**Background**
Fabrication shops that run their own welding cells, and repair them themselves, need a six-axis arc welding robot arm for brackets, frames and box sections. Hoses that swing outside an arm snag on fixtures, wear early and stop the cell. The owner already has the control cabinet, welding source, gas supply and wire drum.

**Goals**
- Reach of 1,437 mm from the swivel axis to the wrist centre.
- Payload of 6 kg including the torch, with its centre up to 100 mm ahead of the tool face and 50 mm off the twist axis.
- At least 200°/s on the three main axes, 380°/s at roll and bend, 550°/s at twist.
- Swivel of at least 150° each way, roll 170° and twist 360°.
- Repeatability of ±0.1 mm.
- Welding at 350 A with 1.2 mm wire, fed at up to 20 m/min.
- No torch cable hanging beside the forearm. It must be replaceable without opening a gearbox.
- After removal for repair, the arm returns to its old place on the cell.
- A torch collision stops the robot before it bends the arm.

**Constraints**
- 1,500 arms a year.
- At most 190 kg without its floor mounting and welding equipment. The floor mounting fits within 400 × 420 mm on the cell's steel bed.
- Three-phase 200 V drives, at most 3.4 kW of axis motors in all; 24 V for brakes and valves; shielding gas in 6 mm hose.
- Indoor use among spatter, grinding dust and fumes.
- Welding current must not stray into the arm's bearings.
- The maker is a foundry and machine shop. Its boring head stops at 100 mm, and its deburring tumbler can't take pieces 400 mm long.

The designer's answer:

**Where the torch cable runs decides the arm**

The torch cable is 22 mm thick and has to follow roll, bend and twist. Hung outside, it would wind round the forearm at every roll. I therefore lead it through the roll axis and out through the tool flange, which makes both of them hollow: 41 mm clear at the roll, 40 mm at the flange.

An elbow with both axes in one plane would put the elbow's motor and reducer in the cable's way. I raise the roll axis 220 mm above the elbow axis, so the cable enters it straight from a wire feeder that sits behind it. The shoulder stands 160 mm ahead of the swivel, the lower arm is 591 mm long and the forearm 650 mm. Stretched out, that gives 160 + 591 + √(220² + 650²) = 1,437 mm.

At the wrist I choose one cheek over a fork. Both belts then lie on one side under one cover, and the other side stays open for the bending cable. In exchange, the wrist hangs on a single crossed roller bearing inside the bend reducer.

**Holding 6 kg at full stretch**

I budget 13 kg for the lower arm, 22 for the elbow, 4 for the feeder, 8 for the forearm and 4 for the wrist. About the shoulder, 13×0.3 + 22×0.69 + 4×0.56 + 8×1.0 + 4×1.35 + 6×1.49 is about 44 kg m, or 430 N m. A 1.2 kW motor of 5.7 N m through a 121:1 cycloidal reducer gives 5.7×121×0.8 = 552 N m, so the shoulder needs no balancer. Its brake holds 14×121 = 1,690 N m before losses.

The elbow carries about 135 N m. Its 750 W motor gives 2.4×126×0.8 = 242 N m.

The swivel carries no weight but much inertia, about 59 kg m² stretched out. A motor on its axis would block the harness, so the 1 kW motor stands beside it and drives a hollow reducer through gears of 26 and 96 teeth. That is 120:1 in all, with 307 N m rated and 921 N m peak. Before rotor inertia, 921/59 = 15.6 rad/s², which reaches 225°/s in a quarter of a second.

At the wrist, the payload's centre lies up to √(218² + 50²) = 224 mm from the bend axis. With the wrist's own weight that makes 16 N m. The bend reducer is rated at 22 N m, which limits this joint rather than its 150 W motor. With the wrist bent square, roll sees that and about 5 N m more from the forearm, whose weight lies beside its axis; it has 32. Twist sees 59 N × 0.05 m = 2.9 N m and has 10.

A twist motor in the wrist would add 700 g and 116 mm of length where both hurt most. I put both wrist motors in the forearm's root instead. One long belt drives the hollow bend reducer. A second drives a shaft through that reducer, then three equal spur gears and a 50:1 hypoid pair round the hollow flange.

**Castings, and seats too wide to bore**

Base and turret are ductile iron, where weight does little harm. The castings beyond the shoulder are aluminium A356. At 1,500 a year, sand casting suits these cored shapes. It asks for draft, blended inside corners, and 2.5 mm of stock on machined faces.

The lower arm is a hollow beam about 142 mm wide, 60 thick and 6 in the wall. As a plain box it has I = 5.5×10⁶ mm⁴, so the shoulder's 1,500 N m peak gives 1.5×10⁶×71/(5.5×10⁶) = 19 MPa. The core's three openings lie near the neutral axis and change that little. Sideways, the swivel's peak adds up to 0.92×10⁶×30/(1.4×10⁶) = 20 MPa on the face they pierce, so fatigue at their rims has to be worked out before release.

The seats of the first four reducers are 110 to 186 mm across, beyond the boring head. They are milled round to H7 and each is gauged. At shoulder and elbow the motor's pilot is finished through the reducer's seat in the same set-up, because the motor shaft carries the reducer's input gear.

Nine M10 screws of class 12.9 hold the lower arm to the shoulder reducer. At 65 N m each pulls about 32 kN, and friction on dry faces holds 9×32×0.057×0.15 = 2.5 kN m against the 1.5 peak. Hardened washers spread that load over the aluminium. A pin clocks each link on its reducer, and drilled marks show the zeros.

Sheet covers are cut by laser and tumbled. The cable plate is 400 mm long, so its edges are broken on the mill. The feeder cover is injection moulded.

**Leads that twist only where they may**

Power, signals, gas and welding current climb through a 42 mm sleeve that turns with the turret. One rubber grip holds them in the connector box and another in the sleeve, so the swivel twists only the free bend between. Two conduits then loop past the shoulder, lie in a trough on the lower arm and arch over the elbow. The welding cable is clipped outside them; at 70 mm² it carries 5 A/mm².

A rotary connector at the torch takes up the twist. The shock sensor's two cores pass a slip ring in it.

Wire, wire guides and roll rims are live. Laminate guide blocks, a laminate roll hub and ceramic balls in the pressure roll keep the feeder frame dead. If stray wire bridges those, a 4 mm laminate plate and four collar bushes still part the whole feeder from the arm. At the other end, the torch's laminate body and clamp keep the current off the flange.

**Building it, and getting back in**

Motors, reducers, the hypoid pair, bearings, seals, belts, connectors, shock sensor and swan neck are bought. The sleeve and swivel reducer go into the turret from below, and the turret onto the base. The shoulder drive, lower arm, elbow and forearm follow. The wrist is built and shimmed on the bench with its bend reducer, and goes on and comes off as one. Wrist motors and their belts, cables, feeder and torch come last.

The floor plate is welded to the cell's bed. Two 10 mm dowels, one in a hole and one in a slot, bring the base back to its place. The roll belt is checked and tightened through plugged holes, but it encircles the cables, so changing it means drawing them out. Whether that suits shops that do their own repairs has to be asked of the buyer.

**Against the brief**

- Reach: met, at 160 + 591 + 686.2 = 1,437.2 mm. A lower arm of 590 mm would miss it by 1 mm.
- Payload: met for static torque at every axis, on the mass budget above; the tilting load on the wrist's bearings is to be tested.
- Speed: the motors' top speeds allow 225°/s on the main axes against 200, 425 at roll and bend against 380, and 629 at twist against 550. Roll comes closest to its motor's limit, 5,903 of 6,000 rpm. Under load it isn't shown: lifting the stretched arm at 200°/s takes 430×3.49/0.8 = 1,876 W from a 1,200 W motor, whose short-time torque at 4,033 rpm must be checked.
- Travel: met, with 170° of swivel, 190° of roll and 400° of twist each way, against 150, 170 and 360.
- Repeatability: to be tested.
- Welding current: cable, connectors and neck are rated for 350 A; heating is to be tested.
- Wire speed: met. A 40 mm roll at 200 rpm feeds 25 m/min against 20.
- Torch cable: met, in that it doesn't hang: it runs through the roll axis, a hoop on the forearm and the flange. Between them it lies open. Its feeder end is 22 mm over the corners, so it draws out forwards.
- Return to place: met by the dowels, whose play shifts the stretched wrist by at most 0.06/404×1,640 = 0.24 mm; the brief sets no figure.
- Collision: missed at full speed. The sensor yields 5°, about 30 mm at the torch's tip, and opens a switch that the controller reads, but a stretched arm that takes a quarter of a second to stop swivels on by 225×0.25/2 = 28°. To a push straight back the sensor yields even less, only 59×sin 5° = 5 mm with the tip 59 mm below its pivot. Near work and fixtures the controller would have to hold the torch to 50 mm/s, which leaves 5/50 = 0.1 s to stop and costs cycle time; stopping distance is to be tested. The buyer hasn't agreed to that limit, so the miss stays open; more travel in the sensor would only raise the limit, not replace it, as those 28° are 0.7 m at the wrist.
- Mass: 170 kg by estimate, to be weighed.
- Floor mounting: met, 356 × 376 mm within 400 × 420.
- Motor power: met, 1,000 + 1,200 + 750 + 200 + 150 + 100 = 3,400 W of 3,400 allowed, at 200 V. Brakes and valve take 24 V and the gas hose is 6 mm, as asked.
- Stray current: two barriers at the feeder and a laminate body and clamp at the torch; to be tested with dust on them.
- Dust: seals and gaskets are in place at the gears, but the covers have no gaskets in the model yet; to be added, then tested with spatter and fumes too.

Three weak spots remain. Over about the last 35° of the elbow's back stroke, the lower arm pushes the welding cable's loop aside, so that loop wears spiral wrap; if a life test rubs through it, the loop needs a new path. With the wrist straight, I estimate only 8 mm of slack in the torch cable, and the shock sensor uses about half of it; measure it, and lengthen the cable if it pulls. Some combinations of full travel would let links or torch meet, and the controller has to exclude them.

design.py (build123d, millimetres) builds the pieces and their assembly, and ends with product, the parts list, where each made piece names the folder of its shop programs. Its other words: bodies: what moves as one, the first standing still; joins: how the copies of a body hold; joints: a tree, each at 0 in the pose drawn; holds_by: the pair that keeps a setting, or hand, or load; couples: gears, screws, belts and cables; cables: drawn only; order: each copy with the way it comes from, and how far; show: about six seconds of the product at work; stands: false if it is held, hung or bolted down; mounted: what a wall, door or bench holds; yearly: how many are made in a year; spec: the ratings, loads, sizes and flows of such a product; drives: what moves each axis; tools: tool points with their payload; tolerances: datums, sizes and fits that matter, by piece. Part 1 of 6:

FILE: design.py
"""Six-axis arc welding arm with a through-arm torch cable: reach 1,437 mm, payload 6 kg.

Each link has a frame of its own. The shoulder, elbow and bend axes lie along y, the lower arm
points along its z, and forearm and wrist point along their x.
"""

import math
from bisect import bisect
from collections import defaultdict, namedtuple
from contextlib import contextmanager
from itertools import accumulate

from build123d import *


# ---------------------------------------------------------------- axes
J2_X, J2_Z = 160, 450
LOWER_ARM, ELBOW_OFFSET, FOREARM, FLANGE_X = 591, 220, 650, 118
LEAN, RISE, BEND = 41, 33, 88  # lower arm back from upright, forearm above level, wrist down from straight

# ---------------------------------------------------------------- shop standards
STOCK = 2.5  # left on cast faces that are machined
BLEND, BIG_BLEND = 4, 6  # cast inside corners
FIT = 0.04  # comes off a spigot
TIGHT = 0.04  # of a pressed hub
SNUG = 0.01  # of a bearing's ring or a dowel
LEAD = 0.5  # lead-in chamfer
EDGE_BREAK = 0.4  # off the cut edges that a hand meets
PITCH = {3: 0.5, 4: 0.7, 5: 0.8, 6: 1, 8: 1.25, 10: 1.5, 12: 1.75, 16: 2}
CLEARANCE = {3: 3.4, 4: 4.5, 5: 5.5, 6: 6.6, 8: 9, 10: 11, 16: 18}
CAP_HEAD = {3: 5.5, 4: 7, 5: 8.5, 6: 10, 8: 13, 10: 16, 16: 24}  # ISO 4762
BUTTON_HEAD = {4: (7.6, 2.2), 5: (9.5, 2.75)}  # ISO 7380
PLUG_D, PLUG_PITCH, PLUG_L = 10, 1, 8  # DIN 908 M10x1
CORD, SQUEEZED, RING_SEAT_W = 2, 1.6, 2.6  # O-rings, and the depth and width of their grooves
HEAVY_WASHERS = {8: (8.4, 21, 4), 10: (10.5, 25, 4)}  # DIN 7349; they spread the preload of a 12.9 screw over cast aluminium
SHOULDER_SCREWS = {6: (5, 9.5, 10, 4.5), 8: (6, 11, 13, 5.5)}  # ISO 7379: thread, its length, head and its height
SHAFT_FLAT = 0.5  # under a set screw
MARK_D, MARK_DEPTH = 2, 1  # the drilled zero marks
HOSE_D, GREASE_HOSE_D = 6, 8

# ---------------------------------------------------------------- servo motors, with brake and absolute encoder
Motor = namedtuple("Motor", "watts torque brake_torque square pcd screw pilot pilot_h flange stator brake cap length shaft shaft_l key grams top_rpm")
MOTORS = {
    "J1": Motor(1000, 3.2, 8, 100, 115, 8, 95, 3, 10, 105, 140, 70, 175, 19, 55, 6, 4600, 5000),
    "J2": Motor(1200, 5.7, 14, 130, 145, 8, 110, 6, 12, 100, 140, 76, 188, 22, 55, 6, 8200, 5000),
    "J3": Motor(750, 2.4, 3.8, 80, 90, 5, 70, 3, 8, 85, 120, 68, 145, 19, 35, 6, 3100, 5000),
    "J4": Motor(200, 0.64, 1.6, 60, 70, 4, 50, 3, 6, 45, 68, 46, 84, 11, 20, 0, 1100, 6000),
    "J5": Motor(150, 0.48, 0.5, 40, 46, 3, 30, 3, 6, 74, 106, 36, 128, 8, 20, 0, 800, 6000),
    "Wrist": Motor(100, 0.32, 0.38, 40, 46, 3, 30, 3, 6, 62, 94, 36, 116, 8, 20, 0, 700, 6000),
}
MOTOR_SHOULDER, KEY_L, KEY_DEPTH = 8, 22, 2.8  # keys to DIN 6885
MOTOR_SEALS = {"J2": (27, 37, 7), "J3": (24, 35, 7)}  # these two shafts lie in their reducers' grease, which must not reach brake and encoder

# ---------------------------------------------------------------- reducers
# Along each one's axis: the flange seats on 0, the spigot lies below it, the output face above.
Reducer = namedtuple("Reducer", "ratio rated peak od flange pcd count screw body spigot top out_d out out_pcd out_count out_screw bore grams")
REDUCERS = {
    "J1": Reducer(32.5, 490, 1225, 222, 22, 204, 10, 8, 186, 10, 64, 150, 72, 128, 9, 10, 56, 14600),
    "J2": Reducer(121, 600, 1500, 184, 20, 168, 12, 8, 152, 22, 42, 134, 48, 114, 9, 10, 40, 8900),
    "J3": Reducer(126, 245, 612, 134, 16, 122, 12, 6, 110, 18, 42, 96, 48, 80, 9, 8, 34, 3800),
    "J4": Reducer(50, 76, 216, 140, 11, 127, 12, 5, 114, 28, 26, 96, 37, 76, 8, 6, 48, 3600),
    "J5": Reducer(80, 22, 43, 84, 7, 74, 8, 3, 64, 22, 13, 54, 16, 40, 8, 4, 19, 800),
}
Input = namedtuple("Input", "d face pilot pcd screw")  # the hollow input's end, below the seat
INPUTS = {"J1": Input(90, 18, 66, 78, 5), "J4": Input(84, 38, 84, 72, 4), "J5": Input(32, 29, 32, 25.5, 3)}
OUTPUT_DOWELS = {"J1": (8, 20), "J2": (8, 20), "J3": (6, 16), "J4": (6, 16), "J5": (4, 12)}  # one clocks each link on its reducer
INPUT_DRAG = {"J4": 0.35, "J5": 0.1, "J6": 0.01}  # N m at 2,000 rpm; the first two lie in shut belt rooms, so they have gap seals and no lips, and the third is the twist shaft's lip seal
HYPOID_RATIO, HYPOID_RATINGS, HYPOID_SHIM = 50, (12, 30), 0.2  # shims set the backlash, the pinion's depth and its bearings' preload

# ---------------------------------------------------------------- base
PLATE_X, PLATE_Y, PLATE_T = 356, 376, 20
FOOT_DOWELS = [(way * 115, way * -166) for way in (-1, 1)]  # bring the robot back to its place on the plate, which is welded to the cell's bed
FOOT_DOWEL, FOOT_SLOT_W = (10, 40), 10 + FIT
FOOT_SLOT = [(k * FOOT_DOWELS[1][0], k * FOOT_DOWELS[1][1]) for k in (0.99, 1.01)]  # the second dowel stands in a slot that points at the first
FOOT_X, FOOT_Y, FOOT_TOP, FOOT_BOLTS = 350, 366, 45, 300
RELIEF_W, RELIEF_TOP = 200, 30
DRUM_D, DRUM_TOP, DRUM_BORE = 342, 196, 310
ZERO_PLATE, ZERO_PLATE_AT = (44, 14, 4), (166.5, 0, DRUM_TOP - 7)  # its notch shows the swivel's zero
DECK_UNDER, DECK_TOP = 110, 126
STOP_LUG_Z = (162, 188)
TOOLING_D, BASE_TOOLING = 6.6, [(x, y) for x in (-102, 102) for y in (-90, 90)]  # hold the large castings and the base plate on the mill, and drain them
NECK_X, NECK_W, NECK_TOP = -222, 136, 172
BOX_W, BOX_BOTTOM, BOX_BACK, BOX_WALL = 260, 22, -370, 6
BOX_SLOPE, BOX_FACE = 25, (-342, 0, 112)
BOX_SCREWS = [(y, z) for y in (-55, 55) for z in (88, 134)]
PANEL_L, PANEL_W, PANEL_T = 112, 232, 4
CONNECTORS = {"Heavy-duty": (-78, 83), "Signal": (-24, 70)}  # place and screw pitch: size 10 B for power, 6 B for signals, so neither plug fits the other socket
PANEL_SOCKETS, CUTOUT_W, UNION_D = [y for y, _ in CONNECTORS.values()], 34, 14
PANEL_WELD, PANEL_GAS, PANEL_EARTH = (12, 24), (-29, 24), (-8, -51)
BOARD_L, BOARD_W, BOARD_T, BOARD_AT, BOARD_GAP = 72, 52, 1.6, (0, 72), 7
BOARD_HOLES = [(x, y) for x in (-32, 32) for y in (-22, 22)]
CELL_HOLDER, CELL_HOLDER_PEGS = (-26, -6), [(2.75, 6), (49.25, -6)]  # Keystone 2460, for one AA cell
BOX_EYE, BOX_EYE_SEAT = (-243, -64), NECK_TOP + 8
HOODS = [((-320, -280), (-45, 40), 205), ((-290, -248), (-20, 50), 230)]
BOX_GRIP, BOX_EARTH, BASE_EARTH = (-10, 85), (20, 128), (70, 210)  # the harness grip and the earth stud in the box's flange; radius and angle of the stud under the deck
SLEEVE_D, SLEEVE_BORE, SLEEVE_END, DECK_BORE = 50, 42, 108, 52  # the sleeve turns with the turret and its cables, and the seal in the deck runs on its lower end
SLEEVE_HEAD, SLEEVE_NECK, SLEEVE_MOUTH, SLEEVE_FLARE, SLEEVE_LEDGE = (72, 8), 59, 46, 6, 204
GUARD_D, GUARD_T, GUARD_PCD, GUARD_BORE, GUARD_H, GUARD_FLARE, GUARD_SPIGOT = 78, 6, 70, 41, 13, 9, 2  # keeps the standing cables off the sleeve's end
J1_GREASE_WAY, J1_INLET, J1_INLET_WALL = (47, 90), (0, 168, 86), 19  # radius and angle of the way up through deck and carrier; its plug in the drum

# ---------------------------------------------------------------- turret
TURRET_UNDER, TURRET_PARTING, TURRET_TOP, TURRET_D, TURRET_WALL = 198, 214, 283, 340, 8
TURRET_SIDE = -148
TURRET_PLAN = [(-138, -139, 12), (86, -139, 12), (128, -114, -20), (180, -80, 14), (184, 8, 14), (-28, 52, -22), (-66, 106, 14), (-120, 90, 30), (-138, 20, 50), (-168, -80, 20)]
TOP_COVER = [(-128, -134, 10), (-78, -134, 10), (-70, 102, 10), (-120, 88, 24), (-138, 20, 44), (-166, -80, 16)]
TOP_WINDOW = [(-120, -116, 10), (-94, -116, 10), (-88, 84, 10), (-118, 78, 16), (-136, 20, 30), (-156, -76, 8)]
TOP_COVER_SCREWS = [(-130, -137), (-77, -137), (-72, -20), (-68, 104), (-134, 99), (-175, 20), (-174, -82)]
SIDE_COVER_X, SIDE_COVER_Z, SHEET = (-140, 88), (217, 279), 2
CONDUIT_D, CONDUIT_FOOT, CONDUIT_SLOT = 24, (74, -123, 298), (58, 30, 14)
CONDUIT_LEAN, CONDUIT_TURN, CONDUIT_BOSS = 50, 30, (72, 44, 20)  # the conduits leave outward and forward, under the lower arm's sweep
FRONT_RECESS, FRONT_RECESS_FLOOR = (36, 34, 10, (-26, 250)), 187  # blind, so that the cable room stays shut
FRONT_LUG, FRONT_LUG_Z = ((168, 196), (12, 62)), (250, 279)
HUMP_D, HUMP_TOP, GEAR_ROOM_D, GEAR_ROOM_FLOOR, GEAR_ROOM_TOP, J1_MOTOR_Z = 228, 246, 160, 206.5, 234, 276
J1_MODULE, J1_PINION, J1_WHEEL, J1_FACE, J1_MOTOR_ANGLE = 1.5, 26, 96, 14, 80
J1_CENTRES = J1_MODULE * (J1_PINION + J1_WHEEL) / 2
J1_WEB, PINION_L, PINION_HUB, END_WASHER = 8, 53, 34, (24, 3)
SHOULDER_D, SHOULDER_BORE = 230, 208
SEAT_Y, SKIRT_Y = -52, -93  # shoulder and elbow reducers seat here, inside a skirt
LEGS = [(176, 230, 12), (226, 390, 14), (160, 450, 70), (62, 470, 12), (-12, 230, 12)]
LEG_POCKET = [(168, 306, 10), (206, 396, 10), (60, 420, 10), (36, 306, 10)]
STOP_R, STOP_D, STOP_L, STOP_SPIGOT, STOP_LIP, STOP_SLEEVE_D = 136, 22, 30, 6, (25, 3), 30  # steel pins, sunk in their castings and sleeved with polyurethane
PAD_AT, PAD_SEAT, PAD_L = (156, 272), -94, 53
SHOULDER_BLOCK_TOP = 580
WELD_HOLE, WELD_HOLE_D = (166, 236), 22
SHOULDER_PAD_SHAPE = [(-22, -14, 4), (22, -14, 4), (20, -6, 6), (0, 1, 19), (-20, 10, 6)]
JUNCTION, JUNCTION_SCREWS = (22, 52, 32), [(0, -17), (0, 17)]  # harness connectors in turret and elbow
TURRET_HOLES, LEAD_HOLE, HATCH_HOLE = [(-42, 6), (150, 1)], 24, 36  # motor leads
TURRET_TOOLING = [(-110, -100), (-126, 40), (146, 50), (96, 116)]
BUFFER_AT, TURRET_EYE = (-27, -120), (12, -68, 388)
BUFFER_D, BUFFER_H = 30, 30  # past its back limit the lower arm meets this first, ahead of the top cover and the conduits' boss
FAR_EYE_X, FAR_EYE_Z, SWIVEL_EYE = 57, 243, (12, 18, 34)  # the second eye, on the far side; thread, its length and collar of both

# ---------------------------------------------------------------- lower arm
ARM_IN, ARM_OUT, ARM_WALL = -96, -156, 6
HUB_SEAT, HUB_FLOOR, CAP_TOP = -100, -116, -135
# along the arm, front edge, back edge, thickness
ARM_ROWS = [(-20, -84, 84, 30), (20, -88, 96, 44), (70, -66, 106, 56), (115, -45, 114, 60), (165, -29, 122, 60), (240, -16, 129, 60), (340, -11, 131, 60),
            (465, -18, 121, 60), (535, -42, 104, 58), (575, -66, 84, 52), (610, -66, 62, 38)]
HUBS = {"J2": (0, 220, 162, 152), "J3": (LOWER_ARM, 152, 114, 106)}  # place, rim, pocket, cap
CAP_H, CAP_T, CAP_R, CAP_SCREWS = 17, 1.5, 14, {"J2": 62, "J3": 34}
TROUGH, TROUGH_Y = (47, 101), -133
CORE_HOLES, CORE_HOLE_D = [(200, 46), (315, 56), (430, 52)], 48
ARM_TOOLING = [(-60, 200), (-60, 315), (-73, 315), (-62, 430)]
ARM_BOSSES = [(170, -14), (485, -8), (140, 116), (520, 108)]
ARM_PLATE_Y = -159
ARM_PLATE = [(-30, 156, 8), (-30, 540, 8), (-106, 540, 8), (-76, 400, 50), (-76, 280, 50), (-111, 156, 8)]
ARM_PLATE_SCREWS = [(a, b) for a in (200, 338, 432) for b in (36, 112)] + [(166, 112), (510, 36), (520, 108)]
TIE_HOLES, TIE_HOLE_D = [(155, 46), (338, 54), (338, 92), (542, 44), (542, 96)], 4  # for cable ties
CLIPS, WELD_CABLE_D, WELD_CABLE_B, CLIP_B = (166, 528), 18, 68, 38
SADDLE_L, SADDLE_GRIP = 20, 0.6  # rubber saddles under both ends of the cable plate squeeze the conduits by this much
RIM_HOLES = {"J2": (102, 4, (45, -50, -75, -100, -125)), "J3": (71.5, 3, (130, 55, 25, -35))}  # radius, size and angles
ARM_STOPS = [(96, 278), (96, 224)]  # radius and angle about the elbow axis; the elbow's stop pin meets them just past each end of its range

# ---------------------------------------------------------------- elbow housing
ELBOW_NEAR, ELBOW_FAR, ELBOW_WALL = -48, 50, 6
ELBOW_BACK, ELBOW_FRONT, ELBOW_FOOT, ELBOW_PAD = 66, 160, -72, 77
ELBOW_SIDE = [(0, 0, 73), (49, -62, 12), (133, 54, 12), (148, 100, 12), (148, 188, 12), (76, 188, 12), (44, 84, -20)]
ELBOW_D, ELBOW_BORE, ELBOW_WELL = 152, 137, 116
ROLL_D, ROLL_BACK_D, J4_SEAT = 156, 132, 128
J4_PULLEY, J4_MOTOR_PULLEY, J4_BELT = 40, 24, 75  # teeth
BELT_PITCH, BELT_W, BELT_PLD, BELT_BACK, GROOVE_W, GROOVE_H = 5, 9, 0.57, 1.15, 3.2, 2.2  # HTD 5M
PULLEY_L, MOTOR_PLATE_T, PULLEY_MID, ROLL_PULLEY_L, ROLL_PULLEY_NECK = 13, 4, 11.5, 42, 56
INLET_X, INLET_Y, INLET_Z, INLET_LEDGE = (92, 159), -87, (68, 150), 11  # the harness inlet stays clear of the lower arm's plane
CONDUIT_PLATE_T, CONDUIT_END, ELBOW_JUNCTION_AT = 3, (139, sum(INLET_Z) / 2), (110, sum(INLET_Z) / 2)
INLET_SCREWS = [(x, z) for x in (106, 146) for z in (INLET_Z[0] + 6, INLET_Z[1] - 6)]
STOP_PIN, STOP_PIN_D, STOP_PIN_END = (92, 42), 28, -92
J3_MOTOR_RING = 74  # this O-ring lies in a groove of the face, which leaves the short pilot its whole bore
BACK_COVER_H, COVER_WALL = 26, 4
BACK_COVER = [(-39, 87, 9), (39, 87, 9), (0, ELBOW_OFFSET, 60)]
BACK_ROOM = [(-39, 86.5, 5), (39, 86.5, 5), (39, 140, 5), (0, ELBOW_OFFSET, 39), (-39, 140, 5)]
BACK_SCREWS = [(-49, 190), (49, 190), (-39, 253), (39, 253)]
BACK_DOWELS = [(way * 50, ELBOW_OFFSET) for way in (-1, 1)]  # centre the cover, and with it the liner in its seal
TOP_LUGS, TOP_LUG_Z, TOP_LUG_HOLES = (114, 142), ELBOW_OFFSET + 88, (-16, 16)  # tapped M6, for an outside feeder
KEY_HOLE_D, BELT_HOLE = 8, (24, 160)  # plugged holes in the back cover: over the motor plate's screws, and over the belt for the tension meter
HATCH, HATCH_H = (112, 108, 80, 100), 22  # x, z, width, height
LINER_D, LINER_BORE, LINER_FLANGE, LINER_T, LINER_END = 46, 41, 68, 4, 172
LINER_L, LINER_SEAL = LINER_END - ELBOW_BACK + BACK_COVER_H + 2, (45, 55, 4)  # the seal sits in the forearm's root and keeps dust from the roll reducer and its belt
ELBOW_PAD_X, ELBOW_PAD_Y, ELBOW_PAD_H, ELBOW_PAD_GRIP = (29, 61), (-62, 40), 24, 10  # a bumper, backed over its whole length
ELBOW_PAD_SCREWS = [(sum(ELBOW_PAD_X) / 2, y) for y in (-26, 48)]

# ---------------------------------------------------------------- forearm
FORE_BACK, FORE_RIM, FORE_OUT, FORE_WALL = -84, -124, -151, 5
FORE_SIDE = [(240, -44, 16), (286, -44, 16), (326, -29, -23), (FOREARM, 0, 48), (345, 43, 40), (234, 67, 16), (230, -28, 12)]
WEDGE = [(232, -46, 13), (305, -48, 13), (490, -21, 13), (542, -11, 13), (542, 46, 13), (345, 69, 13), (232, 69, 13)]
WEDGE_TOP, WEDGE_Y = [(233, -45, 12), (302, -47, 12), (345, -36, 12), (362, -16, 12), (362, 62, 12), (340, 68, 12), (233, 68, 12)], -42
BLOCK_X, BLOCK_Z, BLOCK_Y = (220, 346), (20, 80), 40
ROOT_D, ROOT_X, ROOT_FLOOR, ROOT_CUP, ROOT_SEAT = 144, 162, 177, 96, 87
FORE_SCREWS = [(345, 76), (522, 54), (691, 0), (520, -24), (336, 1), (232, -44), (290, -50)]
FORE_COVER_WALL, FORE_COVER_LUG, FORE_NOTCHES = 4, 8, (86, 83, 0, -97, -108, -150, -55)
J5_SEAT, J5_SKIRT_D, J5_SKIRT_Y = -86, 92, -74
BEND_PULLEY_TEETH_L, BELT_ROOM = 11.5, 2.7  # the cover is milled back this far from the bend belt
WRIST_MOTOR_Z, PLATE_SLOTS = 50, [(-13, -34), (13, -34)]
WRIST_DRIVES = {"J5": (28, 168, -109), "J6": (16, 178, -123.5)}  # teeth of both pulleys, of the belt, motor face
ROOT_END, LEAD_SLOT = 246, [(-15, 36, 7), (15, 36, 7)]  # the only way from the cup into the motor room, shut by a grommet
LEAD_WAYS = [(-4, 36), (3.5, 36), (10.5, 36), (17, 36)]
MOTOR_WINDOW, MOTOR_LID_X, MOTOR_LID_Z = ((259, 329), (30, 70)), (246, 344), (25, 75)  # the wrist motors are plugged in through it
MOTOR_LID_SCREWS = [(x, z) for x in (252, 339) for z in (33, 67)]
HOOP_X, HOOP_T, HOOP_FOOT, HOOP_Z, HOOP_R = 470, 15, -60, 28, 24

# ---------------------------------------------------------------- wrist
CASE_BACK, CASE_FLOOR, CASE_FACE, HOUSING_IN = -72, -60, -48, -35
WRIST_MODULE, WRIST_TEETH, WRIST_FACE, PINION_ANGLE = 1, 34, 8, 24
IDLER_AT, PINION_AT = [(k * WRIST_MODULE * WRIST_TEETH * math.cos(math.radians(PINION_ANGLE)), -k * WRIST_MODULE * WRIST_TEETH * math.sin(math.radians(PINION_ANGLE))) for k in (1, 2)]
WRIST_SIDE = [(0, 0, 44), (34, -46, 11), (*PINION_AT, 26), (74, 25, 13)]
CASE_SCREWS, HOUSING_SCREWS, WRIST_DOWELS = [(48, 29), (75, 25)], [(0, 35), (-35, 0), (-5, -35), (34, -47)], [(50, 11), (-25, -25)]
BOSS_D, BOSS_Y, CAP_PCD = 42, -76, 35
WRIST_INLET, WRIST_OUTLET = (-14, HOUSING_IN - 1, 14), (80, 0, 59)  # grease passes the spur gears, the pinion's bearing and the hypoid gears
TWIST_D, TWIST_BACK, TWIST_FRONT, RETAINER_T = 110, 50, 101, 6
RETAINER_RIM, CLAMP_GAP = 1, 0.2  # the retainer is centred on the bearing, and stays this far off the housing, so its screws clamp the ring
HOUSING_FRONT = TWIST_FRONT - RETAINER_RIM - CLAMP_GAP
J6_BEARING, J6_SEAL, BORE_SEAL, J1_SEAL = (60, 90, 13), (70, 80, 5), (43, 53, 4), (SLEEVE_D, 62, 7)
SHAFT_SEAL, SEAL_LAND = (14, 20, 3), (17, 22.5)  # keeps the gears' grease from the belts; where it runs on the twist shaft
B6801, B688, B608, B7001 = (12, 21, 5), (8, 16, 5), (8, 22, 7), (12, 28, 8)
TAIL_BEARING_Y, IDLER_SPACER = -74, 2.5
GEAR_BORE = B6801[0] + SNUG - TIGHT
TWIST_SHAFT_L, TWIST_FLAT_L = 94, 13
FLANGE_D, FLANGE_T, FLANGE_BORE, FLANGE_PCD, CLEAR_BORE = 88, 10, 45, 74, 40
RING_GEAR_X, JOURNAL_X, CABLE_BUSH_L = 68.5, 84, 67
BORE_SEAL_X = 111

# ---------------------------------------------------------------- torch
MOUNT_D, MOUNT_X, MOUNT_BORE, SENSOR_Z = 102, (109, 131), 54, -62
SENSOR_L, BAR_X, BAR_Z, BAR_W = 25, (162, 266), (-62, -50), 32
SENSOR_PIVOT, SENSOR_BALL, SENSOR_SWING = (153, 0, -52), 12, 5
SENSOR_DOWELS, BAR_SCREWS, BAR_DOWELS = [(way * 11, -50) for way in (-1, 1)], [(168, -9), (182, 9)], [(168, 9), (182, -9)]
CLAMP_SCREWS, CLAMP_DOWELS, BODY_PIN_X = [(208, 9), (230, 9)], [(197, 9), (241, 9)], 244
CLAMP_X, CLAMP_D, CLAMP_FOOT, CLAMP_SCREW_Z, BACKING_T = (190, 248), 58, 42, -38, 8
TORCH_FLAT = 1.5  # on the mount's rim and on both sides of the clamp
BODY_D, BODY_X, CORE_D = 44, (143, 330), 28
NECK_D, NECK_BORE, NECK_X0, NECK_STRAIGHT, NECK_R, NECK_ANGLE, NECK_END = 18, 7, 300, 56, 50, 45, 56
NECK_PLUG_D, NECK_SCREW_X, NECK_FLAT = 14, 314, 1  # a set screw on this flat holds and clocks the neck
NOZZLE_D, NOZZLE_L, HOLDER_L, TIP_L = 23, 74, 56, 34
HOLDER_THREAD, NOZZLE_THREAD, FINE, INSULATOR_L = 12, 20, 1, 18  # the holder screws into the neck, the insulator on the holder, and the nozzle on the insulator
HOLDER_TAIL, HOLDER_COLLAR, HOLDER_FLATS = 12, (16, 6), 14
RUN_OUT = 3.5  # their mouths are bored free this far
CABLE_END, CABLE_NUT = (16, 1.5, 10), (19, 8)  # thread, pitch and length of the torch cable's ends, and their hexagons
SWIVEL_D, SWIVEL_L = 34, 22  # the torch cable's rotary connector
KNURL_Z = (163, 183)  # keeps the core from turning in the body

# ---------------------------------------------------------------- wire feeder
FRAME_X, FRAME_Z, FRAME_Y, FRAME_T = (-182, -14), (118, 253), 20, 10
BRACKET_X, BRACKET_Y, BRACKET_TOP, BRACKET_T = (-156, 22), -50, 146, 4
FRAME_SCREWS = [(x, 132) for x in (-140, -85, -30)]
BRACKET_BACK = FRAME_Y + FRAME_T
INSULATOR_X, INSULATOR_T, PAD_SCREWS = (-46, 22), 4, [(x, y) for x in (-32, 8) for y in (-10, 12)]  # a laminate plate parts the whole feeder from the arm
PAD_BUSH, PAD_COLLAR, PAD_HOLE, PAD_WASHER = (6.2, 8, 6), (14, 2), 8.5, (6.4, 12, 1.6)  # and collar bushes part it from the four screws
BRACKET_FOOT = ELBOW_PAD + INSULATOR_T
ROLL_X, FEED_ROLL_D, WIRE_D, ROLL_SHIM = -95, 40, 1.2, 1.5
FEED_SHAFT_D, FEED_KEY, HUB_D, HUB_FLANGE, HUB_PCD, HUB_Y = 10, (3, 12, 1.2), 20, 38, 29, (-8, 6, 16)  # the laminate hub insulates the live roll from the motor
STAY_T, STAY_SCREWS, STAY_CLIP = 6, [(x, FRAME_Y + FRAME_T / 2) for x in (-76, -54)], (-33, -27)  # holds the welding cable ahead of its lug, a whole bend clear of the lower arm
VEE_ANGLE, VEE_TIP = 40, 0.4  # the wire lies in this groove to half its thickness
VEE_DEPTH = WIRE_D / 2 / math.sin(math.radians(VEE_ANGLE / 2)) - VEE_TIP / 2 / math.tan(math.radians(VEE_ANGLE / 2))
OUTLET_NOSE, OUTLET_END, INLET_NOSE, WIRE_GUIDE_L = -38, 37, 38, 30
STUB_THREAD_L, STUB_FLAT = 12, (-19, -9)  # a nut draws the outlet against its block, and the set screw on this flat clocks it
GUIDES, GUIDE_L, GUIDE_Y, GUIDE_Z, STUB_D = (-29, -166), 28, -15, (-17, 13), 10
LEVER_PIVOT, LEVER_BORE, LEVER_Y, LEVER_Z, KNOB_Y = (-136, 239), 8.1, (4, 19), (236.5, 246.5), 11.5
KNOB_STUD, KNOB_TRAVEL, LEVER_STUD_HOLE = 55, 7, 7.5  # the spring then presses the wire with 190 to 410 N
SPRING_D, SPRING_WIRE, SPRING_FREE, SPRING_FITTED = 12, 1.8, 34, 28
FEEDER_COVER = (-84, 190, 132, 100, -42, -18)  # x, z, width, height, face, rim
COVER_PANELS = [((-116, -28), (150, 195)), ((-142, -94), (175, 220))]  # raised on its face
FEEDER_COVER_SCREWS = [(-134, 160), (-34, 160)]
APRON_TOP = 198  # the cover reaches down to the frame under the wire
VALVE_AT, OUTLET_FLAT, LUG_AT, LUG_W = (-132, -28), 15, 12, 18
LUG_BARREL, LUG_REACH = 16.5, 27  # the lug is bent square, and its barrel lies across the top of the outlet

# ---------------------------------------------------------------- rubber glands, with a way of its own for each lead
Way = namedtuple("Way", "u v d")
GLAND_SQUEEZE, LEAD_SQUEEZE, GLAND_FLANGE, GRIP_L = 1, 0.4, 3, 12  # on the diameters of the plug and of its ways
SAG_R = 66  # the harness hangs in this bend under the sleeve
GRIP_WAYS = {"welding": Way(-6, 8, WELD_CABLE_D), "power": Way(5, -11, 13), "signal": Way(-10, -9, 11), "gas": Way(15, -4, HOSE_D), "earth": Way(11, 10, 3)}
TURRET_WAYS = [Way(0, -4, 9), Way(0, 6, 6)]
HATCH_WAYS = {"J3 power": Way(-9, 8, 7), "J3 encoder": Way(0, 11, 5), "J6 encoder": Way(13, -1, 5), "J6 power": Way(8, -10, 6), "J5 encoder": Way(0, -12, 5), "J5 power": Way(-8, -10, 6),
              "sensor": Way(5, 0, 3), "feed": Way(-12, -1, 7), "valve": Way(9, 9, 4), "gas": Way(-2, 0, HOSE_D)}


# ================================================================ modelling helpers
def polar(radius, degrees):
    return radius * math.cos(math.radians(degrees)), radius * math.sin(math.radians(degrees))


def frame(origin, z_dir, x_dir=None):
    return Plane(origin, x_dir or ((0, 1, 0) if abs(z_dir[0]) > 0.99 else (1, 0, 0)), z_dir).location


def along_x(y=0, z=0):
    return frame((0, y, z), (1, 0, 0))


def along_y(x=0, z=0):
    return frame((x, 0, z), (0, 1, 0))


X, Y, Z = (1, 0, 0), (0, 1, 0), (0, 0, 1)
NX, NY, NZ = (-1, 0, 0), (0, -1, 0), (0, 0, -1)
FLIP = Rot(180, 0, 0)
SIDE = Plane((0, 0, 0), X, NY)  # outlines in x and z


def cut(*tools):
    add(list(tools), mode=Mode.SUBTRACT)


def block(xs, ys, zs):
    return Solid.make_box(*(abs(b - a) for a, b in (xs, ys, zs)), Plane((min(xs), min(ys), min(zs))))


def rod(d, z0, z1, at=Location()):
    return at * Solid.make_cylinder(d / 2, abs(z1 - z0), Plane((0, 0, min(z0, z1))))


def turned(profile, at=Location()):
    """A body of revolution from (diameter, z) or (diameter, z, corner radius)."""
    with BuildPart() as body:
        with BuildSketch(Plane.XZ) as half:
            Polygon(*[(d / 2, z) for d, z, *_ in profile], align=None)
            for d, z, radius in (p for p in profile if len(p) > 2):
                fillet(half.vertices().sort_by_distance((d / 2, z))[0], radius)
        revolve(half.sketch, Axis.Z)
    return at * body.solid()


def boss(d, root, top, at=Location(), edge=0, draft=2):
    """A cast boss that narrows toward its top."""
    tip = d - 2 * abs(top - root) * math.tan(math.radians(draft))
    return turned([(0, root), (d, root), (tip, top, edge) if edge else (tip, top), (0, top)], at)


def seat(d, mouth, floor, at=Location(), over=6):
    """The cutter of a bore with a lead-in at its mouth."""
    way = math.copysign(1, floor - mouth)
    return turned([(0, mouth - way * over), (d + 2 * LEAD, mouth - way * over), (d + 2 * LEAD, mouth), (d, mouth + way * LEAD), (d, floor), (0, floor)] if over else
                  [(0, mouth), (d + 2 * LEAD, mouth), (d, mouth + way * LEAD), (d, floor), (0, floor)], at)


def sealed_seat(d, mouth, floor, at=Location()):
    """The same with a recess at its mouth, where a flange squeezes an O-ring."""
    way = math.copysign(1, floor - mouth)
    return seat(d, mouth + way * SQUEEZED, floor, at) + rod(d + 2 * RING_SEAT_W, mouth - way, mouth + way * SQUEEZED, at)


def outline(circles, inset=0):
    return Wire(arcs_and_lines(circles, inset))


def arcs_and_lines(circles, inset=0):
    """The line that runs counter-clockwise round circles (u, v, radius); a negative radius is a hollow corner."""
    ring = [(Vector(u, v), r - inset) for u, v, r in circles]
    normals = []
    for (a, ra), (b, rb) in zip(ring, ring[1:] + ring[:1]):
        normals.append(math.degrees(math.atan2((b - a).Y, (b - a).X) - math.acos((ra - rb) / (b - a).length)))
    edges = []
    for k, ((a, ra), (b, rb)) in enumerate(zip(ring, ring[1:] + ring[:1])):
        sweep = (normals[k] - normals[k - 1]) % 360 - 360 * (ra < 0)
        edges.append(Edge.make_three_point_arc(*(a + Vector(*polar(ra, normals[k - 1] + sweep * t)) for t in (0, 0.5, 1))))
        edges.append(Edge.make_line(a + Vector(*polar(ra, normals[k])), b + Vector(*polar(rb, normals[k]))))
    return edges


def oblong(us, vs, radius):
    (u0, u1), (v0, v1) = sorted(us), sorted(vs)
    return [(u0 + radius, v0 + radius, radius), (u1 - radius, v0 + radius, radius), (u1 - radius, v1 - radius, radius), (u0 + radius, v1 - radius, radius)]


def centred(u, v, radius, at=(0, 0)):
    return oblong((at[0] - u / 2, at[0] + u / 2), (at[1] - v / 2, at[1] + v / 2), radius)


def slab(circles, root, top, draft=0, edge=0, inset=0, plane=Plane.XY, back=None):
    """An outline drawn from root to top with draft and a rounded top edge; with back, also the other way from root."""
    levels, ends = ([root, top], [top]) if back is None else ([back, root, top], [back, top])
    with BuildPart() as body:
        for height in levels if draft else levels[:1]:
            with BuildSketch(Plane.XY.offset(height)):
                add(Face(outline(circles, inset + abs(height - root) * math.tan(math.radians(draft)))))
        if draft:
            loft(ruled=True)
        else:
            extrude(amount=top - levels[0])
        if edge:
            fillet([e for e in body.edges() if any(abs((e @ 0).Z - h) + abs((e @ 1).Z - h) < 1e-4 for h in ends)], edge)
    return plane.location * body.solid()


def side(circles, root, top, draft=0, edge=0, inset=0, back=None):
    """A slab whose outline is in x and z, between two values of y."""
    return slab(circles, -root, -top, draft, edge, inset, SIDE, None if back is None else -back)


def across(circles, root, top, draft=0, edge=0, inset=0):
    """A slab whose outline is in y and z, between two values of x."""
    return slab(circles, root, top, draft, edge, inset, Plane.YZ)


def prism(sides, flats, z0, z1, at=Location()):
    with BuildPart() as body:
        with BuildSketch(Plane.XY.offset(z0)):
            RegularPolygon(flats / 2, sides, major_radius=False, rotation=180 / sides)
        extrude(amount=z1 - z0)
    return at * body.solid()


def ring(bore, outside, z0, z1, at=Location()):
    return turned([(bore, z0), (outside, z0), (outside, z1), (bore, z1)], at)


def arch(along, v0, v1, floor, high, fullness=5, draft=2):
    """A section of the lower arm: flat on its inner face, full and round on the outer one."""
    middle, half, lean = (v0 + v1) / 2, (v1 - v0) / 2, high * math.tan(math.radians(draft))
    turns = [k * math.pi / 400 for k in range(401)]
    rise = [abs(math.sin(t)) ** (2 / fullness) if 0 < k < 400 else 0 for k, t in enumerate(turns)]
    fine = [Vector(-middle - (half - lean * r) * math.copysign(abs(math.cos(t)) ** (2 / fullness), math.cos(t)), floor - high * r, along) for t, r in zip(turns, rise)]
    run = [0, *accumulate((b - a).length for a, b in zip(fine, fine[1:]))]
    spots = [(bisect(run, s := run[-1] * k / 16) - 1, s) for k in range(1, 16)]
    points = [fine[0], *(fine[i] + (fine[i + 1] - fine[i]) * ((s - run[i]) / (run[i + 1] - run[i])) for i, s in spots), fine[-1]]
    ways = [Vector(lean, way * high, 0).normalized() * (run[-1] / 16) for way in (-1, 1)]
    return Wire([Edge.make_spline(points, ways, parameters=list(range(17)), scale=False), Edge.make_line(fine[-1], fine[0])])


def even(rows, count):
    """Rows at even steps, on curves that pass through the given ones and never overshoot them."""
    rates = [[(v - u) / (b[0] - a[0]) for u, v in zip(a, b)] for a, b in zip(rows, rows[1:])]
    slopes = [rates[0], *([2 * p * q / (p + q) if p * q > 0 else 0 for p, q in zip(a, b)] for a, b in zip(rates, rates[1:])), rates[-1]]
    out = []
    for i in range(count):
        s = rows[0][0] + i * (rows[-1][0] - rows[0][0]) / (count - 1)
        k = min(bisect([r[0] for r in rows], s), len(rows) - 1) - 1
        h = rows[k + 1][0] - rows[k][0]
        t = (s - rows[k][0]) / h
        out.append([(1 + 2 * t) * (1 - t) ** 2 * a + t * (1 - t) ** 2 * h * p + t * t * (3 - 2 * t) * b + t * t * (t - 1) * h * q for a, b, p, q in zip(rows[k], rows[k + 1], slopes[k], slopes[k + 1])])
    return out


BACKLASH = 0.05  # of the module, off each gear's teeth


def spur(module, teeth, z0, z1):
    """Involute teeth of 20 degrees, one of them on x."""
    pitch, angle = module * teeth / 2, math.radians(20)
    base, tip, root = pitch * math.cos(angle), pitch + module, pitch - 1.25 * module

    def half(radius):
        roll = math.acos(min(base / radius, 1))
        return math.degrees((math.pi / 2 - BACKLASH) / teeth + math.tan(angle) - angle - math.tan(roll) + roll)

    radii, edges = (root, pitch - 0.2 * module, tip), []
    for k in range(teeth):
        at = k * 360 / teeth
        up, down = [polar(r, at - half(r)) for r in radii], [polar(r, at + half(r)) for r in radii[::-1]]
        edges += [Edge.make_three_point_arc(*up), Edge.make_three_point_arc(up[-1], polar(tip, at), down[0]), Edge.make_three_point_arc(*down),
                  Edge.make_three_point_arc(down[-1], polar(root, at + 180 / teeth), polar(root, at + 360 / teeth - half(root)))]
    return Solid.extrude(Pos(0, 0, z0) * Face(Wire(edges)), (0, 0, z1 - z0))


def pitch_r(teeth):
    return teeth * BELT_PITCH / (2 * math.pi)


def pulley_d(teeth):
    return 2 * (pitch_r(teeth) - BELT_PLD)


def grooves(teeth, z0, z1):
    """The cutters of a pulley's grooves, one of them on x."""
    floor = pulley_d(teeth) / 2 - GROOVE_H + GROOVE_W / 2
    one = slab([(floor, 0, GROOVE_W / 2), (floor + GROOVE_H + 1, 0, GROOVE_W / 2)], z0, z1)
    return [Rot(0, 0, k * 360 / teeth) * one for k in range(teeth)]


def belt_centres(first, second, teeth):
    r1, r2, centres = pitch_r(first), pitch_r(second), teeth * BELT_PITCH / 2
    for _ in range(20):
        a = math.asin((r1 - r2) / centres)
        centres = (teeth * BELT_PITCH - r1 * (math.pi + 2 * a) - r2 * (math.pi - 2 * a)) / (2 * math.cos(a))
    return centres


def on_belt(first, second, teeth, s, h=0):
    """The point s along a belt, clockwise from the top of its first pulley, and h outside the pitch line."""
    r1, r2, centres = pitch_r(first), pitch_r(second), belt_centres(first, second, teeth)
    a = math.asin((r1 - r2) / centres)
    run = centres * math.cos(a)
    if s < run:
        return (r1 + h) * math.sin(a) + s * math.cos(a), (r1 + h) * math.cos(a) - s * math.sin(a)
    if (s := s - run) < r2 * (math.pi - 2 * a):
        t = math.pi / 2 - a - s / r2
        return centres + (r2 + h) * math.cos(t), (r2 + h) * math.sin(t)
    if (s := s - r2 * (math.pi - 2 * a)) < run:
        return centres + (r2 + h) * math.sin(a) - s * math.cos(a), -(r2 + h) * math.cos(a) - s * math.sin(a)
    t = a - math.pi / 2 - (s - run) / r1
    return (r1 + h) * math.cos(t), (r1 + h) * math.sin(t)


def belt_phases(first, second, teeth):
    """How far each pulley is turned so that its grooves take the belt's teeth."""
    spots = [on_belt(first, second, teeth, (k + 0.5) * BELT_PITCH) for k in range(teeth)]
    (x1, y1), (x2, y2) = min(spots), max(spots)
    return math.degrees(math.atan2(y1, x1)) % (360 / first), math.degrees(math.atan2(y2, x2 - belt_centres(first, second, teeth))) % (360 / second)


# ================================================================ frames of links and units
WORLD = Location()
ARM = Pos(J2_X, 0, J2_Z) * Rot(0, -LEAN, 0)
ELBOW = ARM * Pos(0, 0, LOWER_ARM) * Rot(0, LEAN - RISE, 0)
FORE = ELBOW * Pos(0, 0, ELBOW_OFFSET)
WRIST = FORE * Pos(FOREARM, 0, 0) * Rot(0, BEND, 0)

PANEL = Pos(*BOX_FACE) * Rot(0, BOX_SLOPE - 90, 0)  # x up the slope, z out of the box
J1_UNIT = Pos(0, 0, TURRET_UNDER) * FLIP
J1_MOTOR_AT = polar(J1_CENTRES, J1_MOTOR_ANGLE)
CONDUIT_SEAT = Pos(*CONDUIT_FOOT) * Rot(0, 0, CONDUIT_TURN) * Rot(CONDUIT_LEAN, 0, 0)
J2_UNIT = frame((J2_X, SEAT_Y, J2_Z), NY)
J3_UNIT = ELBOW * frame((0, SEAT_Y, 0), NY)
J4_UNIT = FORE * frame((J4_SEAT, 0, 0), X)
J5_UNIT = FORE * frame((FOREARM, J5_SEAT, 0), Y)
J6_AXIS = WRIST * along_x()
J4_MOTOR_Z = ELBOW_OFFSET - belt_centres(J4_PULLEY, J4_MOTOR_PULLEY, J4_BELT)
WRIST_MOTOR_X = {axis: FOREARM - math.sqrt(belt_centres(n, n, teeth) ** 2 - WRIST_MOTOR_Z ** 2) for axis, (n, teeth, _) in WRIST_DRIVES.items()}
BEND_END = (NECK_X0 + NECK_STRAIGHT + NECK_R * math.sin(math.radians(NECK_ANGLE)), 0, NECK_R * (math.cos(math.radians(NECK_ANGLE)) - 1))
TORCH_END = WRIST * Pos(*BEND_END) * Rot(0, 90 + NECK_ANGLE, 0) * Pos(0, 0, NECK_END)  # z along the wire
FEED_Z = ELBOW_OFFSET - FEED_ROLL_D / 2
PRESS_Z = ELBOW_OFFSET + (B608[1] + WIRE_D) / 2


def mark(piece, centre, radius, out):
    return piece, tuple(round(c + radius * o, 2) for c, o in zip(centre, out)), tuple(round(o, 4) for o in out)


def upright(degrees):
    return polar(1, degrees)[0], 0, polar(1, degrees)[1]


# At each axis two of these, or one and the zero plate's notch, stand in line at its zero: lower arm upright, forearm square to it, wrist straight
ZERO_MARKS = [
    mark("Turret", (0, 0, TURRET_UNDER + 5), 169.6, X),
    mark("Turret", (J2_X, SKIRT_Y + 6, J2_Z), 114.1, upright(30)), mark("Lower arm", (0, ARM_IN - 6, 0), 109.7, upright(30)),
    mark("Lower arm", (0, ARM_IN - 6, LOWER_ARM), 75.7, Z), mark("Elbow housing", (0, SKIRT_Y + 6, 0), 73.7, Z),
    mark("Elbow housing", (ELBOW_FRONT - 6, 0, ELBOW_OFFSET), ROLL_D / 2, NY), mark("Forearm", (ROOT_X + 8, 0, 0), ROOT_D / 2, NY),
    mark("Forearm", (FOREARM, J5_SKIRT_Y - 5, 0), 46.3, Z), mark("Wrist arm", (0, CASE_BACK + 6, 0), 43.5, Z),
    mark("Wrist housing", (TWIST_FRONT - 8, 0, 0), TWIST_D / 2 + 5, Z), mark("Torch mount", (0, 0, MOUNT_X[0] + 5), MOUNT_D / 2 - TORCH_FLAT, Y),
]

# ================================================================ what goes where, and in which order
PLACES, BODIES, JOINS, SCREWS, PIN_HOLES, STEPS = defaultdict(list), defaultdict(list), [], [], defaultdict(list), [[]]
Screws = namedtuple("Screws", "d pitch length grip spots through into sink head", defaults=[0])


def point(at, *xyz):
    return [round(v, 4) for v in (at * Pos(*xyz)).position]


def heading(at, way=Z):
    return [round(v, 6) for v in (at * Pos(*way)).position - at.position]


def copy_of(piece, body, at):
    PLACES[piece].append(at)
    BODIES[body].append(name := f"{piece}-{len(PLACES[piece])}")
    return name


def step(copies, way=None, travel=0, **more):
    STEPS[-1].append({"put": copies, **({"from": way, "travel": travel} if way else {}), **more})
    return copies


def put(piece, body, at, way=None, travel=60, **more):
    return step([copy_of(piece, body, at)], way, travel, **more)[0]


@contextmanager
def group(name, way=None, travel=0, **more):
    STEPS.append([])
    yield
    steps = STEPS.pop()
    STEPS[-1].append({"group": name, "steps": steps})
    step(["@" + name], way, travel, **more)


def circle_of(at, pcd, count, start=0):
    return [at * Pos(*polar(pcd / 2, start + k * 360 / count), 0) for k in range(count)]


def spots_on(at, points):
    return [at * Pos(*p, 0) for p in points]


def screw(body, d, length, grip, spots, through, into, sink=0, kind="Cap screw", travel=0, then=None, washers=False):
    """A set of screws. Each spot lies on a head's seat, z out of the work; their holes follow in the pieces named."""
    _, head, washer = HEAVY_WASHERS[d] if washers else (0, 0, 0)
    SCREWS.append(Screws(d, PITCH[d], length - washer, grip, spots, through, into, sink, head))
    if washers:
        step([copy_of(f"Heavy washer M{d}", body, spot) for spot in spots], heading(spots[0]), sink + 4)
        spots = [spot * Pos(0, 0, washer) for spot in spots]
    copies, out = [copy_of(f"{kind} M{d}x{length}", body, spot) for spot in spots], travel or length + sink + 2
    return step(copies, path=[heading(spots[0], (0, 0, out)), *then]) if then else step(copies, heading(spots[0]), out)


def screw_in(piece, body, spot, d, length, into, pitch=None, reach=0):
    """A plug, eye bolt, stud or set screw; its thread starts reach below the spot."""
    SCREWS.append(Screws(d, pitch or PITCH[d], length, reach, [spot], [], into, 0))
    return put(piece, body, spot, heading(spot), length - min(reach, 0) + 4)


def shoulder_screw(body, spot, d, grip, into):
    """It seats on its shoulder, so it squeezes nothing that it holds."""
    thread, length, *_ = SHOULDER_SCREWS[d]
    return screw_in(f"Shoulder screw {d}x{grip}", body, spot, thread, grip + length, into, reach=grip)


def plug(body, spot, into):
    return screw_in("Screw plug", body, spot, PLUG_D, PLUG_L, into, PLUG_PITCH)


def dowels(body, size, spots, tight, loose, sunk=None, through=0, pilot=None):
    """Each spot lies on the joint face, z from the piece that they are pressed into toward the one that slips over them; through: the latter's thickness, if they pass it.
    A pin that comes second to a pilot or to another pin only clocks: it is a diamond pin, relieved along the line between them."""
    d, length = size
    sunk, first, pins = sunk or length / 2, pilot or spots[0], []
    for spot in spots:
        PIN_HOLES[tight].append((d - 2 * SNUG, -sunk - 1, spot))
        PIN_HOLES[loose].append((d + 2 * SNUG, through or length - sunk + 1, spot))
        x, y, _ = (spot.inverse() * first).position
        kind, turn = ("Dowel", 0) if spot is first else ("Diamond pin", math.degrees(math.atan2(y, x)))
        pins.append(copy_of(f"{kind} {d}x{length}", body, spot * Pos(0, 0, -sunk) * Rot(0, 0, turn)))
    for pin in step(pins, heading(spots[0]), length):
        JOINS.append([pin, f"{tight}-1", "press"])


def tapped(piece):
    """The threads of a piece, as (screws, spot) in its own coordinates."""
    return [(s, PLACES[piece][0].inverse() * spot) for s in SCREWS if s.into == piece for spot in s.spots]


def edgewise(piece, spot):
    """A thread in the edge of a plate is blind."""
    return piece == "Feeder frame" and abs(heading(spot)[2]) < 0.5


def screw_holes(piece, through_threads=False):
    """Clearance holes, counterbores and tapped holes for all screws that pass or enter a piece, its dowel holes and its zero marks."""
    home = PLACES[piece][0].inverse()
    tools = [seat(d, 0, floor, home * spot, 0.5) for d, floor, spot in PIN_HOLES[piece]]
    tools += [turned([(0, 1), (MARK_D, 1), (MARK_D, -MARK_DEPTH), (0, -MARK_DEPTH - 0.3 * MARK_D)], Plane(at, z_dir=out).location) for name, at, out in ZERO_MARKS if name == piece]
    for s in SCREWS:
        for spot in s.spots * (piece in s.through):
            tools.append(rod(CLEARANCE[s.d], 0.5, -s.grip - 0.5, home * spot))
            if s.sink:
                tools.append(rod(math.ceil(max(CAP_HEAD[s.d], s.head) + 0.5), 0, s.sink + 3, home * spot))
    for s, spot in tapped(piece):
        floor = -s.length - (12 if through_threads and not edgewise(piece, spot) else 2 * s.pitch)
        core = s.d - s.pitch
        tools.append(turned([(0, 0.5 - s.grip), (s.d, 0.5 - s.grip), (s.d, floor), (core, floor), (core, floor - 2 * s.pitch), (0, floor - 2 * s.pitch - 0.18 * core)], spot))
    if tools:
        cut(*tools)


# ================================================================ base
def make_base_plate():
    with BuildPart() as plate:
        add(slab(centred(PLATE_X, PLATE_Y, 4), 0, PLATE_T))
        chamfer(plate.edges().filter_by(Plane.XY), EDGE_BREAK)
        cut(*tooling_holes(BASE_TOOLING, 0, PLATE_T))
        screw_holes("Base plate", through_threads=True)
    return plate.part

def base_skin():
    with BuildPart() as skin:
        add([slab(centred(FOOT_X, FOOT_Y, 10), RELIEF_TOP, FOOT_TOP, 2, 3), slab(centred(FOOT_X, FOOT_Y, 10), RELIEF_TOP, PLATE_T - STOCK, 2)])
        cut(slab(centred(RELIEF_W, 2 * FOOT_Y, 5), 0, RELIEF_TOP, 3), slab(centred(2 * FOOT_X, RELIEF_W, 5), 0, RELIEF_TOP, 3))
        add(turned([(0, FOOT_TOP - 4), (DRUM_D + 2, FOOT_TOP - 4), (DRUM_D, FOOT_TOP + 4), (DRUM_D - 5.5, DRUM_TOP, 2), (0, DRUM_TOP)]))
        fillet(skin.edges(Select.NEW), BLEND)
        add(slab(oblong((NECK_X - STOCK, -120), (-NECK_W / 2, NECK_W / 2), 6), RELIEF_TOP, NECK_TOP, 1.1, 5) + block((NECK_X - STOCK, NECK_X + 6), (-64, 64), (RELIEF_TOP, NECK_TOP - 3)))
        fillet(skin.edges(Select.NEW), BLEND)
    return skin.part


def base_core():
    """The rooms under and over the deck, and the cable tunnel."""
    unit = REDUCERS["J1"]
    with BuildPart() as core:
        add(turned([(0, 10), (DRUM_BORE, 10), (DRUM_BORE, DECK_UNDER + 2, 8), (unit.out_pcd + 36, DECK_UNDER + 2), (unit.out_pcd + 24, DECK_UNDER - STOCK), (SLEEVE_D - 8, DECK_UNDER - STOCK),
                    (SLEEVE_D - 8, DECK_TOP + 4), (unit.out_d + 16, DECK_TOP + 4), (unit.out_d + 28, DECK_TOP - 2), (DRUM_BORE, DECK_TOP - 2, 8), (DRUM_BORE - 4, DRUM_TOP + 8), (0, DRUM_TOP + 8)]))
        cut(slab([(-170, 0, 14), (4 - STOP_R, 0, 5)], *STOP_LUG_Z, edge=3))  # the swivel stop meets this lug
        cut(boss(26, DRUM_BORE / 2 + 2, J1_INLET[1] - J1_INLET_WALL, along_y(J1_INLET[0], J1_INLET[2])))
        add(across(centred(NECK_W - 24, 120, 12, (0, 101)), NECK_X - 10, -140).cut(*[rod(26, NECK_X - 11, NECK_X + 26, along_x(y, z)) for y, z in BOX_SCREWS]))
    return core.part


def tooling_holes(spots, z0, z1, place=Pos):
    return [rod(TOOLING_D, z0, z1, place(*at)) for at in spots]


def make_base():
    with BuildPart() as base:
        add(base_skin())
        cut(base_core())
        cut(block((-250, 250), (-250, 250), (0, PLATE_T)), block((NECK_X - 10, NECK_X), (-100, 100), (0, 200)))
        cut(seat(REDUCERS["J1"].out_d, DECK_TOP + 4, DECK_TOP))
        cut(rod(REDUCERS["J1"].out_pcd + 34, DECK_UNDER - 6, DECK_UNDER))
        cut(seat(J1_SEAL[1], DECK_UNDER, DECK_UNDER + GUARD_SPIGOT + J1_SEAL[2]), rod(DECK_BORE, DECK_UNDER, DECK_TOP + 1))
        with Locations((0, 0, FOOT_TOP + 1)), GridLocations(FOOT_BOLTS, FOOT_BOLTS, 2, 2):
            Cylinder(17, 4, mode=Mode.SUBTRACT)  # spot faces
        cut(*tooling_holes(BASE_TOOLING, DECK_UNDER, DECK_TOP))
        cut(rod(16, J1_INLET[1], J1_INLET[1] + 6, along_y(J1_INLET[0], J1_INLET[2])), rod(PLUG_D - PLUG_PITCH, DECK_UNDER, DECK_TOP, Pos(*polar(*J1_GREASE_WAY))))  # grease inlet
        cut(slab([(x, y, FOOT_SLOT_W / 2) for x, y in FOOT_SLOT], PLATE_T, FOOT_TOP + 1))
        cut(block((ZERO_PLATE_AT[0], DRUM_D / 2), (-40, 40), (DRUM_TOP - ZERO_PLATE[1] - 1, DRUM_TOP)))  # flat for the zero plate
        screw_holes("Base")
    return base.part


def behind_panel(offset):
    return PANEL * block((-200, 200), (-200, 200), (offset, -300))


def box_skin():
    with BuildPart() as skin:
        add(slab(oblong((BOX_BACK, NECK_X - 2), (-BOX_W / 2, BOX_W / 2), 8), BOX_BOTTOM, NECK_TOP, 1.1, 5))
        for xs, ys, top in HOODS:
            add(slab(oblong(xs, ys, 8), NECK_TOP - 4, top, 6, 3))
            fillet(skin.edges(Select.NEW), BLEND)
        add(behind_panel(STOCK), mode=Mode.INTERSECT)
        add(block((NECK_X - 8, NECK_X + STOCK), (-NECK_W / 2, NECK_W / 2), (RELIEF_TOP, NECK_TOP - 6)))
        add(boss(30, NECK_TOP - 2, BOX_EYE_SEAT + STOCK, Pos(*BOX_EYE) * Rot(0, 0, 180)))  # seats the lifting eye's collar; its seam faces away from the rounded edge
    return skin.part


def box_core():
    with BuildPart() as core:
        add(slab(oblong((BOX_BACK, NECK_X - 4), (-BOX_W / 2, BOX_W / 2), 12), BOX_BOTTOM + BOX_WALL, NECK_TOP - BOX_WALL, 1.1, 4, BOX_WALL))
        for xs, ys, top in HOODS:
            add(slab(oblong(xs, ys, 14), NECK_TOP - 12, top - BOX_WALL, 4, 2, BOX_WALL + 1))
        add(behind_panel(-9), mode=Mode.INTERSECT)
        cut(boss(28, NECK_TOP, NECK_TOP - 14, Pos(*BOX_EYE)), *[boss(24, NECK_X - 5, NECK_X - 12.5, along_x(y, z)) for y, z in BOX_SCREWS], boss(16, NECK_X - 5, NECK_X - 15, along_x(*BOX_EARTH)))
        add(PANEL * slab(centred(PANEL_L - 30, PANEL_W - 24, 8), -14, 10))
        add(PANEL * slab(centred(PANEL_L - 21, 96, 4, (0, sum(PANEL_SOCKETS) / 2)), -12, 10))  # clears the sockets' screws
        add(rod(SLEEVE_BORE - 2 * STOCK, NECK_X - 16, NECK_X + 10, along_x(*BOX_GRIP)))
    return core.part


def make_connector_box():
    with BuildPart() as box:
        add(box_skin())
        cut(box_core())
        cut(PANEL * block((-90, PANEL_L / 2 + 6), (-150, 150), (0, 10)), block((NECK_X, NECK_X + 10), (-100, 100), (0, 200)))
        cut(rod(34, BOX_EYE_SEAT, BOX_EYE_SEAT + 6, Pos(*BOX_EYE)), seat(SLEEVE_BORE, NECK_X, NECK_X - 14, along_x(*BOX_GRIP)))
        screw_holes("Connector box")
    return box.part


# ================================================================ turret
SHOULDER = along_y(J2_X, J2_Z)
J1_MOTOR = Pos(*J1_MOTOR_AT)
J2_PORT, J1_PORT = (J2_X + 4, -22, 556), (J1_MOTOR_AT[0], J1_MOTOR_AT[1] + 68, 236)  # J1 is filled from under its reducer, and the old grease leaves here, above the gears
FAR_EYE = (FAR_EYE_X, J1_PORT[1], FAR_EYE_Z)
